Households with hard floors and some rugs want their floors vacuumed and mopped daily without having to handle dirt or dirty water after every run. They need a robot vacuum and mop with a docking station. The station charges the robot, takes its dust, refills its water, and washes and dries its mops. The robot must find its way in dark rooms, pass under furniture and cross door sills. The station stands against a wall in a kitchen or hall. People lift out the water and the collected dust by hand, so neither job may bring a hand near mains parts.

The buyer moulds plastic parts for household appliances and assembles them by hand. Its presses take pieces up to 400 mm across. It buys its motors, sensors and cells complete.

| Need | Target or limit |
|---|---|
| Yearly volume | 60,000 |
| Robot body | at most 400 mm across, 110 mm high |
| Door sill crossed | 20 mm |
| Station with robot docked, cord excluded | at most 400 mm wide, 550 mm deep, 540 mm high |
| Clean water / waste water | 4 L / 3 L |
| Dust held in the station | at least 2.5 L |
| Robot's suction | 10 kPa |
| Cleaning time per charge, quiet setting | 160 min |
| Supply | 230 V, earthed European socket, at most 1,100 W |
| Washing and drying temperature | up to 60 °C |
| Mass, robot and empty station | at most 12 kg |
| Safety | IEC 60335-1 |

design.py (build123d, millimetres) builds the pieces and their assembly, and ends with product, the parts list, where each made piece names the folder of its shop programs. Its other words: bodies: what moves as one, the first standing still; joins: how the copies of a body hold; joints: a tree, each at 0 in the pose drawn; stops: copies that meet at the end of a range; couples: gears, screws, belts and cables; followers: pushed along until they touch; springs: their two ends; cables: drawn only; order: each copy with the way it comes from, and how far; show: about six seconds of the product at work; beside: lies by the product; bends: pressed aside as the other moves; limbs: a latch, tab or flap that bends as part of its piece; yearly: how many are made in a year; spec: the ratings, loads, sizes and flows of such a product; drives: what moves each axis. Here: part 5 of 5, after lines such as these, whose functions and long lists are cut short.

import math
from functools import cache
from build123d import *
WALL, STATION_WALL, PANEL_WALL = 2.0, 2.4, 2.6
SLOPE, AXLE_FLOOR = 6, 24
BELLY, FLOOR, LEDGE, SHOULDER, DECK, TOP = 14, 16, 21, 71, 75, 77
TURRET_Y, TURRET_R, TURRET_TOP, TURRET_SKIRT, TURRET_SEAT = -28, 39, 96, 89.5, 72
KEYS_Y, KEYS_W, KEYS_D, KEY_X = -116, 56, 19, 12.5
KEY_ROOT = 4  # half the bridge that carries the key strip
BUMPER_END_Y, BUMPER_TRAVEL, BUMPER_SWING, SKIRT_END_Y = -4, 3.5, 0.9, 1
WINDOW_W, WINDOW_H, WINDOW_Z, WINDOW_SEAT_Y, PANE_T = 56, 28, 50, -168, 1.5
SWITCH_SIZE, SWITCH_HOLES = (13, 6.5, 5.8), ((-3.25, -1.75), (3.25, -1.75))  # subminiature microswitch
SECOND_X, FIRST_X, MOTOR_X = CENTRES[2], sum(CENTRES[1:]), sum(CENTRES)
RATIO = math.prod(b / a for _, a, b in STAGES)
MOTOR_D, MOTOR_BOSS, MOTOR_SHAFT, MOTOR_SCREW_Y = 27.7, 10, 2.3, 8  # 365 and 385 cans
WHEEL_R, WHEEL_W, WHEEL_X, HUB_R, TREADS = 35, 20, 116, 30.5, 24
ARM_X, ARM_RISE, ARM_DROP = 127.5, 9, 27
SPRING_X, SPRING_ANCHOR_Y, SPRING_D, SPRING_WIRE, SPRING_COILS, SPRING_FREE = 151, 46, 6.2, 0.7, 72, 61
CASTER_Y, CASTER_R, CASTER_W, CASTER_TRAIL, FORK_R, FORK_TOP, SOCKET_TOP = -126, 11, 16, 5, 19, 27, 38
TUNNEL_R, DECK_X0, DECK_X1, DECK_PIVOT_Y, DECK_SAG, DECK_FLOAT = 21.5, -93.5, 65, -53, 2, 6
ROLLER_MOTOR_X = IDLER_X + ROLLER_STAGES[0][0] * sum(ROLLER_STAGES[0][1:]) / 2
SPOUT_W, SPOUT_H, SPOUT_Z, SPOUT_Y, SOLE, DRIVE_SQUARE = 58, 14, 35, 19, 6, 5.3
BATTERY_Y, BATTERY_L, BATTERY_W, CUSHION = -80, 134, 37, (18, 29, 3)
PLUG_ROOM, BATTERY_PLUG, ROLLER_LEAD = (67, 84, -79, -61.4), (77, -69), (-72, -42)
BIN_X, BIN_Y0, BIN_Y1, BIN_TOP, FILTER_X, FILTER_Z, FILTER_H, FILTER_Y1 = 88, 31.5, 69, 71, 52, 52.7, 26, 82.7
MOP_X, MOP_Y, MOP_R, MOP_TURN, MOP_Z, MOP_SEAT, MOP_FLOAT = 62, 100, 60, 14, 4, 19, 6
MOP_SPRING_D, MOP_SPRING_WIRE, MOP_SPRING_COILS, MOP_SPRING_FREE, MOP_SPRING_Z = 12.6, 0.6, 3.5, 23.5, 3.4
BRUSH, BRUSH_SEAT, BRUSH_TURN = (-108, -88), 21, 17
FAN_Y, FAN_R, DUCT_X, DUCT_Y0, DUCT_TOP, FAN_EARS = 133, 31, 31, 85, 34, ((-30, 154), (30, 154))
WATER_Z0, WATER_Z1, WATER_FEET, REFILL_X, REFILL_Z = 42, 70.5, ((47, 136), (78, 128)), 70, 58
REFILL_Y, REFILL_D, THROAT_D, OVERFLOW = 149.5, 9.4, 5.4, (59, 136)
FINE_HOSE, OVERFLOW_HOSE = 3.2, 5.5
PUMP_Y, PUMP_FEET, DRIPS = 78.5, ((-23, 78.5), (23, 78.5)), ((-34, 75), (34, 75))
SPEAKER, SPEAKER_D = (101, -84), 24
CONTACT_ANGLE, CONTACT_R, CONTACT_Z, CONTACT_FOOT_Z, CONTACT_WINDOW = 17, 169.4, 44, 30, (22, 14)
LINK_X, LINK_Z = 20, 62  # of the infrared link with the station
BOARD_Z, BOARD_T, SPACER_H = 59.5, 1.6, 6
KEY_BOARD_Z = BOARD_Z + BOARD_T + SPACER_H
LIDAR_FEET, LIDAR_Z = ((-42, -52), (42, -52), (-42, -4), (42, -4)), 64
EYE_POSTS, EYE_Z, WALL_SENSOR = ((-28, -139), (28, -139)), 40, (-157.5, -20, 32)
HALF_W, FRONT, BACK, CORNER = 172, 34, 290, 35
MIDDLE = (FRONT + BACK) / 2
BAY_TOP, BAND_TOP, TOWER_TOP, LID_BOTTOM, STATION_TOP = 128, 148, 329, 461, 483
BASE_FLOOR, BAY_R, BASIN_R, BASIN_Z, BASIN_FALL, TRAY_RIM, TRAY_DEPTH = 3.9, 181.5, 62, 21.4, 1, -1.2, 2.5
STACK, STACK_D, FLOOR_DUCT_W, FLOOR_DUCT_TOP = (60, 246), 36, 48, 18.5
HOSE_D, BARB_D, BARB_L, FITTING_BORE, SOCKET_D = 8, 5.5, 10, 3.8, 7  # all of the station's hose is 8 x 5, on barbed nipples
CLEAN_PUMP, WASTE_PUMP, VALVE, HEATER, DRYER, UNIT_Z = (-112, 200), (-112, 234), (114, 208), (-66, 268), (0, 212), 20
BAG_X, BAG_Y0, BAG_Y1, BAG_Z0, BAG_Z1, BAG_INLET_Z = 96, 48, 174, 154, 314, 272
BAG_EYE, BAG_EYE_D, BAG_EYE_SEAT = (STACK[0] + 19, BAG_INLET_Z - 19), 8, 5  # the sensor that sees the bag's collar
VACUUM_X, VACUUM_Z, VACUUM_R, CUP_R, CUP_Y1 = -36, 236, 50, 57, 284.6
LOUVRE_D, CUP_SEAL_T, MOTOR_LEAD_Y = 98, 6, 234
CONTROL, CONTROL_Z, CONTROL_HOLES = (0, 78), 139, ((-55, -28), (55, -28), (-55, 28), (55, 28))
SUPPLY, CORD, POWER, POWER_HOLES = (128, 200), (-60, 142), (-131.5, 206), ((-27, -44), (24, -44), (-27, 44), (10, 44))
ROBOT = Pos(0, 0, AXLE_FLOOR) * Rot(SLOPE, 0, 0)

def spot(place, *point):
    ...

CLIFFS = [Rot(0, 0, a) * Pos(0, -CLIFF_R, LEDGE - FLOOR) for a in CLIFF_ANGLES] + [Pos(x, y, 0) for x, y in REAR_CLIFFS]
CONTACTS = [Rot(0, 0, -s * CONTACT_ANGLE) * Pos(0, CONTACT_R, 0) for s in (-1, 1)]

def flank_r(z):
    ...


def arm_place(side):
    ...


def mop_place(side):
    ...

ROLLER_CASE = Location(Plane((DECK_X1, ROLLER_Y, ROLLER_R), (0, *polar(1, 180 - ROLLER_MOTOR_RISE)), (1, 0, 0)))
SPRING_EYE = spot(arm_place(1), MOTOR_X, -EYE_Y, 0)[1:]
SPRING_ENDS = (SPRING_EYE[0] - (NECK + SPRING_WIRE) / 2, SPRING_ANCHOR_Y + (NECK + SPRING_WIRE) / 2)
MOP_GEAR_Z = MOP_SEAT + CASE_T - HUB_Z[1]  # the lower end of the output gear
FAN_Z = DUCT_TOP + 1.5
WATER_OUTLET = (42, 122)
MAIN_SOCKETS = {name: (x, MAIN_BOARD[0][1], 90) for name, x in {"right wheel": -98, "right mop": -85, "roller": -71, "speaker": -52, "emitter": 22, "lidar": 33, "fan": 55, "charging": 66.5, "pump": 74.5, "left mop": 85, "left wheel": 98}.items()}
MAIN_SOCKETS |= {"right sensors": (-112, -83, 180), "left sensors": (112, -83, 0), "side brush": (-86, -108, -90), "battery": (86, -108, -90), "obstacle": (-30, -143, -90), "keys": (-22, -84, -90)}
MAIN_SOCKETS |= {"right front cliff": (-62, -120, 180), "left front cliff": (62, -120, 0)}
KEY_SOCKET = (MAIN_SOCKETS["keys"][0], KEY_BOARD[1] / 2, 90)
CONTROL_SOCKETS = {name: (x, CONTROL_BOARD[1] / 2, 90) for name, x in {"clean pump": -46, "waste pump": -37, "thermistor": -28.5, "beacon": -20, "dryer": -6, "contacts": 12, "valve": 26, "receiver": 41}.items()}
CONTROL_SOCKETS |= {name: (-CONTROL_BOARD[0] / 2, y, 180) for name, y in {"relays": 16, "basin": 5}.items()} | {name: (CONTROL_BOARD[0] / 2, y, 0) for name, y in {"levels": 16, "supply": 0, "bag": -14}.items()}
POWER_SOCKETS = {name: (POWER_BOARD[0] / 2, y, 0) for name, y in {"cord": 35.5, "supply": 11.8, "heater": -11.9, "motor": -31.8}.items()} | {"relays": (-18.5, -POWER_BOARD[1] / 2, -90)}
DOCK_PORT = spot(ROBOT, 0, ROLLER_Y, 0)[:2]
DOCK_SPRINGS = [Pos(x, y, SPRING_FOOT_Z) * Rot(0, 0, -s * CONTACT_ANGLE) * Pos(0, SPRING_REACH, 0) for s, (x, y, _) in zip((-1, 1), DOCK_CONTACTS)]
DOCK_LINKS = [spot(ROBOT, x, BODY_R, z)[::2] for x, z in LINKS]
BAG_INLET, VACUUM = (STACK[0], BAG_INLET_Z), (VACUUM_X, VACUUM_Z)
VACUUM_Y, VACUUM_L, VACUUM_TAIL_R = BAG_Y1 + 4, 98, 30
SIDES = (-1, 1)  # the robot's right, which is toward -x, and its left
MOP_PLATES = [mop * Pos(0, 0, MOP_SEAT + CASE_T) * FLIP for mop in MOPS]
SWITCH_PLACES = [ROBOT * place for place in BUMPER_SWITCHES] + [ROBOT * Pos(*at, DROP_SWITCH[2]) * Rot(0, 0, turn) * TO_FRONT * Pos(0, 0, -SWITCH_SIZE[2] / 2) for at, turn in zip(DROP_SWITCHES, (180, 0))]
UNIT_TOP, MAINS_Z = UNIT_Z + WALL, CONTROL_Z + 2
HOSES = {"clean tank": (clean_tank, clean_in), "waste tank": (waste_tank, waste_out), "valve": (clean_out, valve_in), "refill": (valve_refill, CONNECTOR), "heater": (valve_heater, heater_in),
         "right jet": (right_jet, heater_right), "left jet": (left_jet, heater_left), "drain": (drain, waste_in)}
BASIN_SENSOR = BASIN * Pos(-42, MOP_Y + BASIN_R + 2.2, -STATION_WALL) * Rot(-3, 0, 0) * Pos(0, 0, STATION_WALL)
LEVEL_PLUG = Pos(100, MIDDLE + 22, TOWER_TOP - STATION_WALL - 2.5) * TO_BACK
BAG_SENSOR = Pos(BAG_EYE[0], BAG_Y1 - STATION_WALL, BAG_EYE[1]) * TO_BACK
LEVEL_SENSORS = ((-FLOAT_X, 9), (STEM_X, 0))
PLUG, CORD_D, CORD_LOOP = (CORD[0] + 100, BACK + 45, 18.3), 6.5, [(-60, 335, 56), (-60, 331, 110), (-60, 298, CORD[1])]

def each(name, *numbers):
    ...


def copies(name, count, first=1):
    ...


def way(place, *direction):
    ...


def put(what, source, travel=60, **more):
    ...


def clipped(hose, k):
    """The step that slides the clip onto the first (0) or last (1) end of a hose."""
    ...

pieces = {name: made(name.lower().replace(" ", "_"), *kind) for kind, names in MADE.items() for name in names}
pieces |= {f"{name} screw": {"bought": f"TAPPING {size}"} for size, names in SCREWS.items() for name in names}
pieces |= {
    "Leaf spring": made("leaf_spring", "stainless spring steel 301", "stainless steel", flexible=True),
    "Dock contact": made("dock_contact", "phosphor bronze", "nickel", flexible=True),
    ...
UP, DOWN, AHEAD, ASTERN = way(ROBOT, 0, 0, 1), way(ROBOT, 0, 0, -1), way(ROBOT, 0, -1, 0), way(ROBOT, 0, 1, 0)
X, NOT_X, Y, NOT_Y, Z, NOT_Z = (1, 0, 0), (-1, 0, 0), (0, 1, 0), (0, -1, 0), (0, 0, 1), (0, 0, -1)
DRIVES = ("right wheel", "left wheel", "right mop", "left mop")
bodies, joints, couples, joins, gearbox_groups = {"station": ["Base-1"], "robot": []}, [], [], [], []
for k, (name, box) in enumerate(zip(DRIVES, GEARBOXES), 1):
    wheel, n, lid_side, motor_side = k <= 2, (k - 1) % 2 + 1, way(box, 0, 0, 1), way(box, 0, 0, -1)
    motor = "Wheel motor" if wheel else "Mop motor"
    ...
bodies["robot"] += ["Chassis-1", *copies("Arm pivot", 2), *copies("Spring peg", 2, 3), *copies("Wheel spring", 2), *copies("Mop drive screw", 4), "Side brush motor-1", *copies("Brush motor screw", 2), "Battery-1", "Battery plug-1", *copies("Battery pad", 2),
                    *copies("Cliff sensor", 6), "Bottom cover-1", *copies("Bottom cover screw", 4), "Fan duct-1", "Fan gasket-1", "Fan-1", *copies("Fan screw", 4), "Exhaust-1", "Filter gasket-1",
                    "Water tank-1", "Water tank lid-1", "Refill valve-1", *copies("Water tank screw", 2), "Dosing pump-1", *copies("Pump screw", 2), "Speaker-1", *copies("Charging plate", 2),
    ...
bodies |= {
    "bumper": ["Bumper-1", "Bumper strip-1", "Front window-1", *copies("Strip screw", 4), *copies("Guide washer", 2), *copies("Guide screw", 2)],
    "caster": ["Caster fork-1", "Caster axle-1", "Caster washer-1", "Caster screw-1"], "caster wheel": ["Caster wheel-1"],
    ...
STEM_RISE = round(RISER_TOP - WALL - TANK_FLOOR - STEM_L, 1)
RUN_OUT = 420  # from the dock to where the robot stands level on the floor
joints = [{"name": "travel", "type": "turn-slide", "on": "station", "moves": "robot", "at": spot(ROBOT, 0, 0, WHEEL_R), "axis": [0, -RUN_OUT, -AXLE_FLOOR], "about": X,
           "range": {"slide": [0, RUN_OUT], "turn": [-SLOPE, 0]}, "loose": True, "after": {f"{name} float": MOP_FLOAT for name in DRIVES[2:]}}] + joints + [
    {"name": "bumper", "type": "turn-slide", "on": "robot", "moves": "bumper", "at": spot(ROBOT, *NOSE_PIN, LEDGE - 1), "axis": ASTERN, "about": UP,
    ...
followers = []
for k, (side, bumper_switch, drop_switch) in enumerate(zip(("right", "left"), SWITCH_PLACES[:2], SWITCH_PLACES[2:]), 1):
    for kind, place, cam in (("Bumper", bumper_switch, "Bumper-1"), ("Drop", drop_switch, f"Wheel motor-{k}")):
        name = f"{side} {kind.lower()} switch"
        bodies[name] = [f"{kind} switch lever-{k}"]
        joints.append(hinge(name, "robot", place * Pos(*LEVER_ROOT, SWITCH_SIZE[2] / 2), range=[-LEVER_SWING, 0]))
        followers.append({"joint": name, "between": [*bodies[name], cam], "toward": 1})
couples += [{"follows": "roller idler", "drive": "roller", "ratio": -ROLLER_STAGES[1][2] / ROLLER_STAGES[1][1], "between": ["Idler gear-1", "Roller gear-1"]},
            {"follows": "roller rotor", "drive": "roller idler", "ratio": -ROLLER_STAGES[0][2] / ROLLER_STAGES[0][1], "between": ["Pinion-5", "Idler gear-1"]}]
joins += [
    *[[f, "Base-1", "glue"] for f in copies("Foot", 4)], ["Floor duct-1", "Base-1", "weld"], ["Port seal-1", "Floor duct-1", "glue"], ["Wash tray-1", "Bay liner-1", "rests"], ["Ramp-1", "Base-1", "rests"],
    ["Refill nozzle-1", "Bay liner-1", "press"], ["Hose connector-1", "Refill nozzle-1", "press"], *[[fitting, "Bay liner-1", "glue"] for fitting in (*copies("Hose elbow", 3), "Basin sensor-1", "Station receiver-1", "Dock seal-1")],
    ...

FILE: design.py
robot_steps = [
    {"put": ["Chassis-1"]}, put(copies("Cliff sensor", 6), UP), put("Speaker-1", UP), put(["Side brush motor-1", "Side brush motor shaft-1"], UP), put(copies("Brush motor screw", 2), DOWN, 20),
    *[put([f"Drop switch-{k}", f"Drop switch lever-{k}"], UP) for k in (1, 2)],
    put("@right wheel drive", UP, 90), put(["Arm pivot-1", "Spring peg-3"], NOT_X), put("@left wheel drive", UP, 90), put(["Arm pivot-2", "Spring peg-4"], X),
    put("Wheel spring-1", NOT_X, 20), put("Wheel spring-2", X, 20),
    put("@right mop drive", UP), put("@left mop drive", UP), put(copies("Mop drive screw", 4), DOWN, 25),
    put("@caster", DOWN, 45), put("Caster washer-1", UP, 30), put("Caster screw-1", UP, 30), put("@roller deck", DOWN), put(copies("Battery pad", 2), DOWN), put("Battery-1", DOWN), put("Battery plug-1", DOWN),
    put("Bottom cover-1", DOWN, 25), put(copies("Bottom cover screw", 4), DOWN, 20),
    put("Fan duct-1", UP), put(each("Fan screw", 1, 2), DOWN, 20), put("Filter gasket-1", AHEAD, 20), put("Fan gasket-1", UP), put("@fan", UP), put(each("Fan screw", 3, 4), UP, 45),
    put("Dosing pump-1", UP), put(copies("Pump screw", 2), UP), put(copies("Charging plate", 2), UP), put(copies("Charging plate screw", 2), UP), put("@water tank", UP), put(copies("Water tank screw", 2), DOWN, 35),
    put("Bumper strip-1", DOWN, 20), put(copies("Guide washer", 2), UP), put(copies("Guide screw", 2), UP),
    *[put([f"Bumper switch-{k}", f"Bumper switch lever-{k}"], UP) for k in (1, 2)], put(copies("Switch screw", 4), UP), put(copies("Leaf spring", 2), AHEAD, 40), put(copies("Leaf screw", 2), AHEAD, 40),
    put(["Obstacle module-1", "Wall sensor-1"], UP), put(copies("Sensor screw", 3), UP), put(["Lidar-1", "Lidar head-1"], UP), put(copies("Lidar screw", 4), UP),
    put("Main board-1", UP), put(copies("Main board screw", 2), UP), put(copies("Board spacer", 2), UP), put("Key board-1", UP), put(copies("Key board screw", 2), UP),
    put("@upper shell", UP, 90), put(copies("Shell screw", 6), DOWN, 70), put("@bumper", AHEAD, 200), put(copies("Strip screw", 4), DOWN, 25),
    put("@side brush", DOWN, 25), put("Brush screw-1", DOWN, 20), put("@right mop", DOWN, 20), put("@left mop", DOWN, 20), put(copies("Mop screw", 2), DOWN, 20), put("@bin", UP, 80), put("@bin lid", UP, 30),
]
order = [
    *gearbox_groups,
    {"group": "caster", "steps": [{"put": ["Caster fork-1"]}, put("Caster wheel-1", DOWN, 30), put("Caster axle-1", X, 45)]},
    {"group": "roller", "steps": [{"put": ["Roller tube-1"]}, put("Roller blades-1", X, 160), put("Drive plug-1", X, 15), put("Idle plug-1", NOT_X, 15), put(["Idle bearing outer ring-1", "Idle bearing inner ring-1"], NOT_X, 15)]},
    {"group": "roller drive", "steps": [{"put": ["Roller gear case-1"]}, put(["Roller motor-1", "Roller motor shaft-1"], NOT_X, 25), put(each("Motor screw", 9, 10), X, 25), put("Pinion-5", X, 20),
                                        put(["Bearing outer ring-9", "Bearing inner ring-9"], X, 25), put("Idler pin-1", X, 25), put("Roller gear-1", X, 25), put("Idler gear-1", X, 25), put("Roller gear lid-1", X, 15),
                                        put(copies("Roller lid screw", 2), X, 15)]},
    {"group": "roller guard", "steps": [{"put": ["Roller guard-1"]}, put("Roller lip-1", ASTERN, 15)]},
    {"group": "roller deck", "steps": [{"put": ["Roller deck-1"]}, put("@roller", DOWN, 45), put("@roller drive", X, 50), put(copies("Roller case screw", 2), X, 30), put("@roller guard", DOWN, 30), put("Bellows-1", ASTERN, 20)]},
    {"group": "fan", "steps": [{"put": ["Fan-1", "Fan impeller-1"]}, put("Exhaust-1", NOT_X, 20)]},
    {"group": "water tank", "steps": [{"put": ["Water tank-1"]}, put("Refill valve-1", ASTERN, 20), put("Water tank lid-1", UP, 20)]},
    {"group": "upper shell", "steps": [{"put": ["Upper shell-1"]}, put(copies("Lid magnet", 4), UP, 15), put(["Dock receiver-1", "Dock emitter-1"], AHEAD, 15), put("Turret cap-1", UP, 15), put(copies("Turret screw", 4), DOWN, 20),
                                       put("Key strip-1", UP, 15), put("Front cover-1", UP, 35), put(copies("Front cover screw", 6), DOWN, 20)]},
    {"group": "bumper", "steps": [{"put": ["Bumper-1"]}, put("Front window-1", AHEAD, 15)]},
    {"group": "side brush", "steps": [{"put": ["Side brush-1"]}, put(copies("Tuft", 3), DOWN, 15)]},
    *[{"group": name, "steps": [{"put": [f"Mop plate-{n}"]}, put(f"Mop spring-{n}", UP, 20), put(f"Mop pad-{n}", DOWN, 15)]} for n, name in enumerate(DRIVES[2:], 1)],
    {"group": "bin cover", "steps": [{"put": ["Bin cover-1"]}, put("Bin seal-1", AHEAD, 15), put("Filter-1", AHEAD, 20), put(copies("Air valve", 2), AHEAD, 15)]},
    {"group": "bin", "steps": [{"put": ["Bin-1"]}, put("@bin cover", ASTERN, 20)]},
    {"group": "bin lid", "steps": [{"put": ["Bin lid-1"]}, put(copies("Lid magnet", 4, 5), DOWN, 15)]},
    {"group": "robot", "steps": robot_steps},
    {"group": "bag chamber", "steps": [{"put": ["Bag chamber-1"]}, put(copies("Panel magnet", 4), NOT_Y, 15), put("Bag sensor-1", Y, 15), put("Front motor mount-1", Y, 20), put(["Emptying motor-1", "Emptying motor rotor-1"], Y, 20),
                                       put("Rear motor mount-1", Y, 25), put("Motor cup-1", Y, 110), put(copies("Cup screw", 4), Y, 120), put("Cup seal-1", Y, 15), put("Elbow-1", Y, 25), put("Dust pipe-1", NOT_Z, 25)]},
    {"group": "tower", "steps": [{"put": ["Tower-1"]}, put("Light guide-1", Y, 12), put("Cord bush-1", Y, 20), put(["Station board-1", "Power board-1", "Power supply-1"], Z, 200),
                                 put(copies("Station board screw", 8), Z, 200), put(copies("Supply screw", 2), Z, 200)]},
    {"group": "tank deck", "steps": [{"put": ["Tank deck-1"]}, put([*copies("Level sensor", 2), "Level plug-1", *copies("Hose elbow", 2, 4)], NOT_Z, 20), *clipped("clean tank", 0), *clipped("waste tank", 0)]},
    *[{"group": f"tank lid {k}", "steps": [{"put": [f"Tank lid-{k}"]}, put(f"Tank handle-{k}", Z, 35), put(f"Tank seal-{k}", NOT_Z, 35), put(f"Tank cap-{k}", Z, 15)]} for k in (1, 2)],
    {"group": "bag door", "steps": [{"put": ["Bag door-1"]}, put("Door gasket-1", Y, 15)]},
    {"group": "front panel", "steps": [{"put": ["Front panel-1"]}, put(copies("Panel magnet", 4, 5), Y, 30)]},
    *[{"group": name, "steps": [{"put": [f"Tank-{k}"]}, put(f"Tank valve-{k}", NOT_Z, 20), *[put(c, Z, 150) for c in inside], put(f"@tank lid {k}", Z, 45)]}
      for k, name, inside in ((1, "clean tank", ("Float-1", "Float washer-1", "Float screw-1")), (2, "waste tank", ("Stem float-1", "Riser-1", "Riser hood-1")))],
    {"group": "bay liner", "steps": [{"put": ["Bay liner-1"]}, put(["Refill nozzle-1", "Beacon-1", "Station receiver-1"], Y, 45), put("Hose connector-1", Y, 20), put(copies("Hose elbow", 3), NOT_Z, 15),
                                     put("Basin sensor-1", Y, 10), put("Dock seal-1", Z, 15), *clipped("refill", 1), *clipped("right jet", 0), *clipped("left jet", 0), *clipped("drain", 0)]},
    {"put": ["Base-1"]}, put(copies("Foot", 4), NOT_Z, 10), put("Floor duct-1", Z, 140), put("Port seal-1", Z, 120), put([*copies("Station pump", 2), "Diverter valve-1", "Water heater-1", "Dryer-1"], Z, 120),
    put(copies("Unit screw", 10), Z, 120), *[step for name in HOSES if name != "refill" for step in clipped(name, 1)], *clipped("valve", 0), *clipped("refill", 0), *clipped("heater", 0),
    put("@bay liner", Z, 140), put(copies("Liner screw", 2), NOT_Z, 25),
    *[{"put": [f"Dock contact-{k}"], "path": [[0, 0, 1], way(place, 0, 32, 0), [0, 0, 90]]} for k, place in enumerate(DOCK_SPRINGS, 1)], put(copies("Dock contact screw", 2), Z, 100),
    put("Wash tray-1", Z, 120), put("@tower", Z, 130), put(copies("Tower screw", 4), Z, 220),
    # Both boards now lie open from above, and the leads from the base are plugged and clamped. The motor's lead and the bag sensor's plug follow their chamber, and the hood comes last.
    put("@bag chamber", Z, 320), put(copies("Chamber screw", 4), Z, 170), put("Power cover-1", Z, 200), put(copies("Station board screw", 2, 9), Z, 200),
    # The deck's two hoses and its one plug are joined while it is held above its place.
    put("@tank deck", Z, 110), put(copies("Deck screw", 4), Z, 110), put(copies("Well plug", 4), Z, 15), put("Dust bag-1", NOT_Y, 160), put("@bag door", NOT_Y, 40), put("@front panel", NOT_Y, 50),
    put("Mains plug-1", Y, 20), put("Ramp-1", Z, 30), put("@clean tank", Z, 30), put("@waste tank", Z, 30), put("@robot", [0, -1, 0.05], 400),
]


def end(body, place, point, direction):
    """Where a lead starts, and the way it leaves."""
    return body, spot(place, *point), way(place, *direction)


def plug(body, board, mouth, pin=0.0):
    x, y, facing = mouth
    return end(body, board * Pos(x, y, BOARD_T + 2.4) * Rot(0, 0, facing), (0, pin, 0), X)


def lead(frame, d, finishes, first, last, points):
    """A cable or hose, or a bundle of wires with one finish each, in an even curve from one end through its points to the other."""
    line = [Vector(*p) for p in (first[1], *points, last[1])]
    legs = [(b - a).normalized() for a, b in zip(line, line[1:])]
    headings = [Vector(*first[2]), *[(a + b).normalized() for a, b in zip(legs, legs[1:])], -Vector(*last[2])]
    carriers = [first[0], *[last[0]] * (len(line) - 1)]
    finishes = [finishes] if isinstance(finishes, str) else finishes
    count, across, sides = len(finishes), Vector(0.6, 0.1, 0.2).cross(headings[0]), []
    wire = d if count == 1 else round(d / (1 + 1 / math.sin(math.pi / count)), 1)
    for heading in headings:
        across = (across - heading.normalized() * across.dot(heading.normalized())).normalized()
        sides.append([across.rotate(Axis((0, 0, 0), heading), 360 * k / count) * (d - wire) / 2 for k in range(count)])
    return [{"d": wire, "finish": finish, "through": [[body, spot(frame, *(p + side[k])), way(frame, *h)] for body, p, h, side in zip(carriers, line, headings, sides)]} for k, finish in enumerate(finishes)]

# Supply rails, drivers and leads
# Robot   14.4 V, 5 A: battery with its protection board, by a plug in its bay, through a 6.3 A fuse and the main switch, a MOSFET on the main board.
#           The power key or the dock turns that on; the controller holds it, and lets go when told to or when the cells are low. It feeds
#           the two wheel motors (a DRV8870 bridge each, limited to 1.6 A; their encoders share the 5-core lead), the roller (DRV8870, limited to 2.2 A, its current measured),
#           the two mop motors (MOSFET and diode; Hall encoder), the side brush (MOSFET, diode and shunt), and the fan (own driver, 4-core lead).
#         5 V, 2 A: step-down converter, for the lidar, the obstacle module, the dosing pump (MOSFET) and the speaker's amplifier.
#         3.3 V, 0.5 A: regulator, for controller, radio, gyro, keys, six cliff sensors, wall sensor, dock receiver and emitter, bumper and drop switches.
#         24 V, 1.2 A: from the charging plates to the charger, which gives the cells 1.5 A to 16.7 V by itself, also when they are flat.
#           The power key, a drop switch, a cliff signal or a jam stops the drives.
# Station 230 V, 5 A: cord, 6.3 A fuse and varistor on the power board; a 16 A relay each for emptying motor (with snubber) and water heater. Earth reaches heater and supply; the motor is double insulated.
#         24 V, 3 A: power supply, 4 A fuse on the station board; a MOSFET each for two pumps, valve, blower, air heater, relay coils and charging contacts.
#           The contacts stay dead until the controller senses the robot across them; a shunt measures the charge.
#         5 V and 3.3 V: controller, beacon, lamp, the receiver that takes the robot's commands, the level sensors of tanks and basin, the bag sensor, and the heater's thermistor.
#           Without a bag, the emptying motor stays off.
# Water   clean tank, pump, valve, then the refill nozzle, or the heater and the two jets; drain, waste pump, waste tank.
#         In the robot: tank, dosing pump, a drip hose over each mop. These hoses are drawn up to their nipples, over which they are pushed
HOME, WIRE, RED, HOSE = Location(), "black rubber", "#c0281e rubber", "#dfe3e6 rubber"
TWO, THREE, FOUR = ((RED, WIRE, "#e8c820 rubber", "#2a6fd0 rubber")[:count] for count in (2, 3, 4))
main = lambda name, pin=0.0: plug("robot", Pos(0, 0, BOARD_Z), MAIN_SOCKETS[name], pin)
control = lambda name, pin=0.0: plug("station", Pos(*CONTROL, CONTROL_Z), CONTROL_SOCKETS[name], pin)
power = lambda name: plug("station", Pos(*POWER, CONTROL_Z + 1.6), POWER_SOCKETS[name])
aboard, ashore = (lambda *at, to: ("robot", at, to)), (lambda *at, to: ("station", at, to))
cliff_end = lambda k: end("robot", CLIFFS[k], (0, 0, FLOOR + 8), Z)
PUMP_Z = FLOOR + 16
ROBOT_LEADS = {
    "battery": (3.4, THREE, aboard(BATTERY_L / 2, BATTERY_PLUG[1] - 6, BELLY + 5, to=X), aboard(*BATTERY_PLUG, BELLY + 12, to=NOT_Z)),
    "battery plug": (3.4, THREE, aboard(*BATTERY_PLUG, BELLY + 32, to=Z), main("battery")),
    "roller": (2.2, TWO, end("roller deck", ROLLER_CASE, (ROLLER_MOTOR_X, 0, -40.8), NOT_Z), main("roller")),
    "side brush": (2.2, TWO, aboard(BRUSH[0] - 12.2, BRUSH[1], BRUSH_SEAT + 30, to=NOT_X), main("side brush")),
    "fan": (2.6, WIRE, aboard(0, FAN_Y + 20, FAN_Z + 28, to=Y), main("fan")),
    "pump": (2.2, TWO, aboard(-13, PUMP_Y + 2.5, PUMP_Z - 4, to=NOT_X), main("pump")),
    "speaker": (2.2, TWO, aboard(*SPEAKER, FLOOR + 5, to=Z), main("speaker")),
    "lidar": (2.2, FOUR, aboard(62, TURRET_Y, LIDAR_Z - 2, to=X), main("lidar")),
    "obstacle": (2.2, FOUR, aboard(-26, -154, WINDOW_Z - 8, to=NOT_X), main("obstacle")),
    "keys": (1.4, WIRE, plug("robot", Pos(0, KEYS_Y, KEY_BOARD_Z), KEY_SOCKET), main("keys")),
    "wall sensor": (2.2, THREE, aboard(WALL_SENSOR[0], -32, WALL_SENSOR[2] + 27, to=Z), main("right sensors", -3)),
    "dock receiver": (2.2, THREE, aboard(-LINK_X, flank_r(LINK_Z) - 4, LINK_Z - 4, to=NOT_Z), main("left sensors", 3)),
    "dock emitter": (2.2, THREE, aboard(LINK_X, flank_r(LINK_Z) - 4, LINK_Z - 4, to=NOT_Z), main("emitter")),
    "overflow hose": (OVERFLOW_HOSE, HOSE, aboard(*OVERFLOW, WATER_Z0 - 5, to=NOT_Z), aboard(*OVERFLOW, BELLY - 1, to=Z)),
    "tank hose": (FINE_HOSE, HOSE, aboard(*WATER_OUTLET, WATER_Z0 - 5, to=NOT_Z), aboard(17, PUMP_Y + 1, PUMP_Z, to=X)),
}
for k, (s, side) in enumerate(zip(SIDES, ("right", "left"))):
    switch_end = lambda place: end("robot", ROBOT.inverse() * place, (-SWITCH_SIZE[0] / 2, 0, SWITCH_SIZE[2] / 2), NOT_X)
    ROBOT_LEADS |= {
        f"{side} wheel": (2.4, WIRE, end(f"{side} wheel arm", arm_place(s), (MOTOR_X + 9.5, -6 * s, -35.3), (0, -s, 0)), main(f"{side} wheel")),
        f"{side} mop": (2.2, FOUR, end("robot", mop_place(s), (MOTOR_X + 9.3, 0, -34.4), X), main(f"{side} mop")),
        f"{side} charging plate": (1.6, TWO[k], end("robot", CONTACTS[k], (0, -13, CONTACT_FOOT_Z), NOT_Y), main("charging", 1.25 * s)),
        f"{side} front cliff": (2.2, THREE, cliff_end(k), main(f"{side} front cliff")),
        f"{side} side cliff": (2.2, THREE, cliff_end(k + 2), main(f"{side} sensors", -6 * s)),
        f"{side} bumper switch": (2.2, TWO, switch_end(SWITCH_PLACES[k]), main(f"{side} sensors", -3 * s)),
        f"{side} drop switch": (2.2, TWO, switch_end(SWITCH_PLACES[k + 2]), main(f"{side} sensors")),
        f"{side} rear cliff": (2.2, THREE, cliff_end(k + 4), main(f"{side} sensors", 6 * s)),
        f"{side} drip hose": (FINE_HOSE, HOSE, aboard(s * 17, PUMP_Y - 3, PUMP_Z, to=(s, 0, 0)), aboard(*DRIPS[k], BELLY - 1, to=Z)),
    }
STATION_LEADS = {
    "cord": (5, WIRE, ashore(CORD[0], BACK - 6, CORD[1], to=NOT_Y), power("cord")),
    "supply mains": (4.5, WIRE, ashore(SUPPLY[0], SUPPLY[1] + 49.5, MAINS_Z + 30, to=Y), power("supply")),
    "emptying motor": (3.6, WIRE, ashore(VACUUM_X, MOTOR_LEAD_Y, VACUUM_Z - VACUUM_TAIL_R, to=NOT_Z), power("motor")),
    "heater": (4, WIRE, ashore(HEATER[0], HEATER[1] - 17, UNIT_Z + 50, to=NOT_Y), power("heater")),
    "supply 24 V": (3.4, RED, ashore(SUPPLY[0], SUPPLY[1] - 49.5, MAINS_Z + 12, to=NOT_Y), control("supply")),
    "relays": (2.4, WIRE, power("relays"), control("relays")),
    "clean pump": (2.4, WIRE, ashore(CLEAN_PUMP[0] + MOTOR_D / 2, CLEAN_PUMP[1], UNIT_Z + 30, to=X), control("clean pump")),
    "waste pump": (2.4, WIRE, ashore(WASTE_PUMP[0] + MOTOR_D / 2, WASTE_PUMP[1], UNIT_Z + 30, to=X), control("waste pump")),
    "valve": (2.4, WIRE, ashore(VALVE[0] - 11, VALVE[1], UNIT_Z + 20, to=NOT_X), control("valve")),
    "dryer": (3, WIRE, ashore(DRYER[0], DRYER[1] + 21, UNIT_Z + 36, to=Y), control("dryer")),
    "thermistor": (2.2, TWO, ashore(*HEATER, UNIT_Z + 84, to=Z), control("thermistor")),
    **{name: (2.2, THREE, ashore(x, BAY_R + 4.9, z, to=Y), control(name)) for name, (x, z) in zip(("beacon", "receiver"), DOCK_LINKS)},
    **{f"{side} contact": (1.8, finish, end("station", place, (0, 14, 0), Y), control("contacts", 1.25 * s)) for s, place, side, finish in zip(SIDES, DOCK_SPRINGS, ("right", "left"), TWO)},
    **{f"{name} level": (2.2, TWO, ashore(x + 7, MIDDLE + y, TOWER_TOP - STATION_WALL - 2, to=X), end("station", LEVEL_PLUG, (2 * s, 0, 0), NOT_Z)) for s, name, (x, y) in zip(SIDES, ("clean", "waste"), LEVEL_SENSORS)},
    "levels": (2.2, FOUR, end("station", LEVEL_PLUG, (0, 0, 16), Z), control("levels")),
    "bag": (2.2, THREE, end("station", BAG_SENSOR, (0, 0, BAG_EYE_SEAT + 3), Z), control("bag")),
    "basin": (2.2, THREE, end("station", BASIN_SENSOR, (0, 4, 4.5), Y), control("basin")),
    **{f"{name} hose": (HOSE_D, HOSE, *[end("station", tip, (0, 0, 1 - BARB_L), Z) for tip in tips]) for name, tips in HOSES.items()},
}
WAYS = {  # the points that a lead passes between its ends
    "battery": [(73, -73, 19), (76, -70, 22)],
    "clean tank hose": [(-55, 176, 317), (17, 203, 273), (42, 208, 210), (30, 205, 147)],
    "battery plug": [(116, -109, 55)],
    "waste tank hose": [(48, 181, 314), (31, 211, 271), (23, 211, 195), (-20, 195, 122), (-93, 229, 110)],
    "tank hose": [(40, 126, 21), (37, 139, 22), (36, 139, 36), (32, 110, 38), (34, 99, 38), (35, 87, 36), (29, 80, 33)],
    "valve hose": [(-82, 192, 118), (6, 198, 90)],
    "refill hose": [(109, 210, 83), (92, 211, 95), (76, 202, 98)],
    "heater hose": [(150, 208, 79), (138, 209, 111), (31, 228, 109)],
    "right jet hose": [(-61, 156, 11), (-49, 204, 12), (-36, 227, 18), (-17, 248, 38), (-22, 257, 58)],
    "left jet hose": [(54, 191, 24), (27, 237, 55)],
    "drain hose": [(-135, 144, 28), (-126, 193, 121)],
    "fan": [(5, 161, 65), (22, 159, 67), (74, 147, 43), (91, 127, 38), (104, 104, 43), (97, 72, 51), (93, 33, 58), (75, -39, 62)],
    "right wheel": [(-81, -56, 67), (-87, -46, 69), (-97, -48, 66)],
    "left wheel": [(80, -57, 67), (85, -47, 69), (95, -48, 66)],
    "supply mains": [(129, 260, 166), (127, 263, 155), (116, 255, 141), (104, 255, 136), (83, 262, 135), (56, 270, 137), (-4, 254, 142), (-70, 224, 144)],
    "heater": [(-43, 204, 131)],
    "roller": [(-66, -39, 49), (-73, -46, 60)],
    "side brush": [(-127, -103, 55)],
    "emptying motor": [(-42, 220, 149), (-57, 185, 159)],
    "dryer": [(-23, 230, 109)],
    "relays": [(-115, 120, 144)],
    "pump": [(-79, 84, 63), (-96, 37, 62), (44, 12, 67)],
    "clean pump": [(-38, 212, 123)],
    "waste pump": [(-48, 214, 120)],
    "valve": [(33, 193, 131)],
    "speaker": [(-39, -132, 49), (-72, -64, 58)],
    "thermistor": [(-54, 205, 111), (-36, 187, 135)],
    "lidar": [(65, -48, 61)],
    "beacon": [(-17, 197, 131)],
    "receiver": [(24, 194, 129)],
    "clean level": [(11, 193, 314)],
    "wall sensor": [(-156, -52, 68)],
    "waste level": [(109, 166, 324)],
    "levels": [(105, 162, 227), (111, 122, 172)],
    "basin": [(-38, 198, 70), (-37, 207, 125)],
    "bag": [(80, 193, 236), (82, 187, 166), (84, 160, 147), (84, 84, 145)],
    "right contact": [(-4, 194, 129)],
    "dock receiver": [(10, 165, 56), (91, 133, 38), (91, -20, 62)],
    "left contact": [(22, 179, 141)],
    "dock emitter": [(38, 154, 41), (92, 130, 45), (102, 74, 68), (93, 43, 69), (68, -57, 60)],
    "right mop": [(-135, 64, 68), (-100, 43, 69)],
    "right front cliff": [(-67, -133, 70)],
    "right bumper switch": [(-67, -142, 36), (-119, -96, 61)],
    "right drop switch": [(-90, -56, 23), (-117, -74, 36), (-122, -80, 56)],
    "right rear cliff": [(-97, 39, 56), (-97, -37, 63), (-118, -70, 63)],
    "left mop": [(133, 58, 66), (101, 44, 66)],
    "left front cliff": [(67, -133, 70)],
    "left drop switch": [(112, -91, 37)],
    "left rear cliff": [(100, 43, 53), (95, -34, 67), (118, -68, 63)],
    "right charging plate": [(-90, 116, 38), (-88, 24, 64), (39, 20, 65)],
    "left charging plate": [(79, 138, 24), (98, 124, 40), (71, -39, 66)],
}
CABLES = [cable for frame, leads in ((ROBOT, ROBOT_LEADS), (HOME, STATION_LEADS)) for name, ends in leads.items() for cable in lead(frame, *ends, WAYS.get(name, []))]
CABLES += lead(HOME, CORD_D, "#f4f4f4 rubber", ashore(PLUG[0] - 58, *PLUG[1:], to=NOT_X), ashore(CORD[0], BACK - 6, CORD[1], to=Y), CORD_LOOP)


def floating(rise):
    return {f"{name} float": rise for name in DRIVES[2:]}


def cleaning(run, turn, beat):
    wheel = round(math.degrees(run / WHEEL_R))
    return {"travel.slide": run, "travel.turn": turn, "right wheel": -wheel, "left wheel": wheel, "caster wheel": round(math.degrees(run / CASTER_R)), "roller": 720 * (beat - 1),
            "side brush": 360 * (beat - 1), "fan": 1440 * (beat - 1), "right mop": 360 * beat, "left mop": -360 * beat, "lidar": 360 * beat}


product = {
    "name": "Robot vacuum and mop with docking station", "yearly": 60000,
    "pieces": pieces, "bodies": bodies, "joins": joins, "joints": joints, "couples": couples, "followers": followers, "order": order,
    "stops": [*[stop for n, name in enumerate(DRIVES[:2], 1) for stop in ({"joint": f"{name} arm", "at": 0, "between": [f"Gear case-{n}", "Upper shell-1"]}, {"joint": f"{name} arm", "at": ARM_DROP, "between": [f"Gear case-{n}", "Chassis-1"]})],
              {"joint": "roller deck", "at": -DECK_SAG, "between": ["Roller deck-1", "Bottom cover-1"]}, {"joint": "roller deck", "at": DECK_FLOAT, "between": ["Roller deck-1", "Chassis-1"]},
              *[{"joint": "bumper.slide", "at": at, "between": ["Bumper strip-1", "Chassis-1"]} for at in (0, BUMPER_TRAVEL)],
              {"joint": "float", "at": 0, "between": ["Float-1", "Tank-1"]}, {"joint": "float", "at": 16, "between": ["Float-1", "Float washer-1"]},
              {"joint": "waste float", "at": 0, "between": ["Stem float-1", "Tank-2"]}, {"joint": "waste float", "at": STEM_RISE, "between": ["Stem float-1", "Riser-1"]},
              *[{"joint": f"{name} float", "at": at, "between": [piece, f"Output gear-{n + 2}"]} for n, name in enumerate(DRIVES[2:], 1) for at, piece in ((0, f"Axle clip-{n + 4}"), (MOP_FLOAT, f"Mop plate-{n}"))]],
    "springs": [{"copy": f"Wheel spring-{n}", "from": [f"{name} arm", spot(ROBOT, s * SPRING_X, SPRING_ENDS[0], SPRING_EYE[1])], "to": ["robot", spot(ROBOT, s * SPRING_X, SPRING_ENDS[1], SPRING_EYE[1])]}
                for n, (s, name) in enumerate(zip(SIDES, DRIVES), 1)]
    + [{"copy": f"Mop spring-{n}", "from": [f"{name} float", spot(place, 0, 0, MOP_SPRING_Z)], "to": [name, spot(place, 0, 0, MOP_GEAR_Z)]} for n, (name, place) in enumerate(zip(DRIVES[2:], MOP_PLATES), 1)],
    "bends": [*[[spring, "Bumper-1"] for spring in copies("Leaf spring", 2)], ["Bellows-1", "Bin-1"], *[["Dock seal-1", piece] for piece in ("Roller guard-1", "Roller blades-1", "Roller lip-1", *copies("Mop pad", 2))]],
    "limbs": [{"name": f"{name} key", "of": "Key strip-1", "box": [[min(s * KEY_ROOT, s * KEYS_W), -KEYS_D, DECK - 2], [max(s * KEY_ROOT, s * KEYS_W), KEYS_D, TOP + 1]], "at": [s * KEY_ROOT, 0, DECK - 1], "axis": [0, s, 0], "range": [0, 3]}
              for s, name in zip(SIDES, ("home", "power"))],
    "drives": [*[{"joint": name, "by": [f"Wheel motor-{n}", f"Wheel motor shaft-{n}"], "rated": 0.3, "peak": 0.6, "speed": round(6 * 4800 / RATIO)} for n, name in enumerate(DRIVES[:2], 1)],
               *[{"joint": name, "by": [f"Mop motor-{n}", f"Mop motor shaft-{n}"], "rated": 0.2, "peak": 0.4, "speed": round(6 * 10500 / RATIO)} for n, name in enumerate(DRIVES[2:], 1)],
               {"joint": "roller", "by": ["Roller motor-1", "Roller motor shaft-1"], "rated": 0.06, "peak": 0.15, "speed": 8100},
               {"joint": "side brush", "by": ["Side brush motor-1", "Side brush motor shaft-1"], "rated": 0.03, "peak": 0.08, "speed": 1080},
               {"joint": "lidar", "by": ["Lidar-1", "Lidar head-1"], "rated": 0.005, "peak": 0.01, "speed": 2160},
               {"joint": "fan", "by": ["Fan-1", "Fan impeller-1"], "rated": 0.008, "peak": 0.015, "speed": 180000},
               {"joint": "emptying fan", "by": ["Emptying motor-1", "Emptying motor rotor-1"], "rated": 0.15, "peak": 0.3, "speed": 190000}],
    "cables": CABLES, "beside": ["Mains plug-1"],
    "show": [{"move": {"emptying fan": 1440, "right mop": 360, "left mop": -360, "lidar": 360} | floating(MOP_FLOAT), "seconds": 1, "steady": True},
             *[{"move": cleaning(run, turn, k), "seconds": seconds, "steady": True} for k, (run, turn, seconds) in enumerate(((200, 0, 1.6), (RUN_OUT, -SLOPE, 1.8)), 2)],
             {"move": cleaning(RUN_OUT, -SLOPE, 4) | floating(1) | {"bumper.slide": BUMPER_TRAVEL}, "seconds": 0.8, "steady": True},
             {"move": cleaning(RUN_OUT, -SLOPE, 5) | {"bumper.slide": BUMPER_TRAVEL / 2, "bumper.turn": BUMPER_SWING}, "seconds": 0.5, "steady": True},
             {"move": cleaning(RUN_OUT, -SLOPE, 6) | {"bumper.slide": 0, "bumper.turn": 0}, "seconds": 0.5, "steady": True}],
    "spec": {"grams": 10000, "size": [358, None, 488], "volts": 230, "watts": 1100, "run_hours": 2.67, "hot": {"Water heater-1": 55, "Dryer-1": 60},
             "loads": [{"on": "Tank-1", "newtons": 40, "way": NOT_Z}, {"on": "Tank-2", "newtons": 30, "way": NOT_Z}],
             "flows": [{"of": "air", "bar": 0.1, "in": spot(ROBOT, 0, SPOUT_Y - 4, SPOUT_Z), "out": spot(ROBOT, 0, BIN_Y1 - 5, FILTER_Z), "bore": 10},
                       {"of": "air", "bar": 0.2, "in": [*DOCK_PORT, FLOOR_DUCT_TOP + 2], "out": [BAG_INLET[0], BAG_Y1 - 10, BAG_INLET_Z], "bore": 12}]},
}
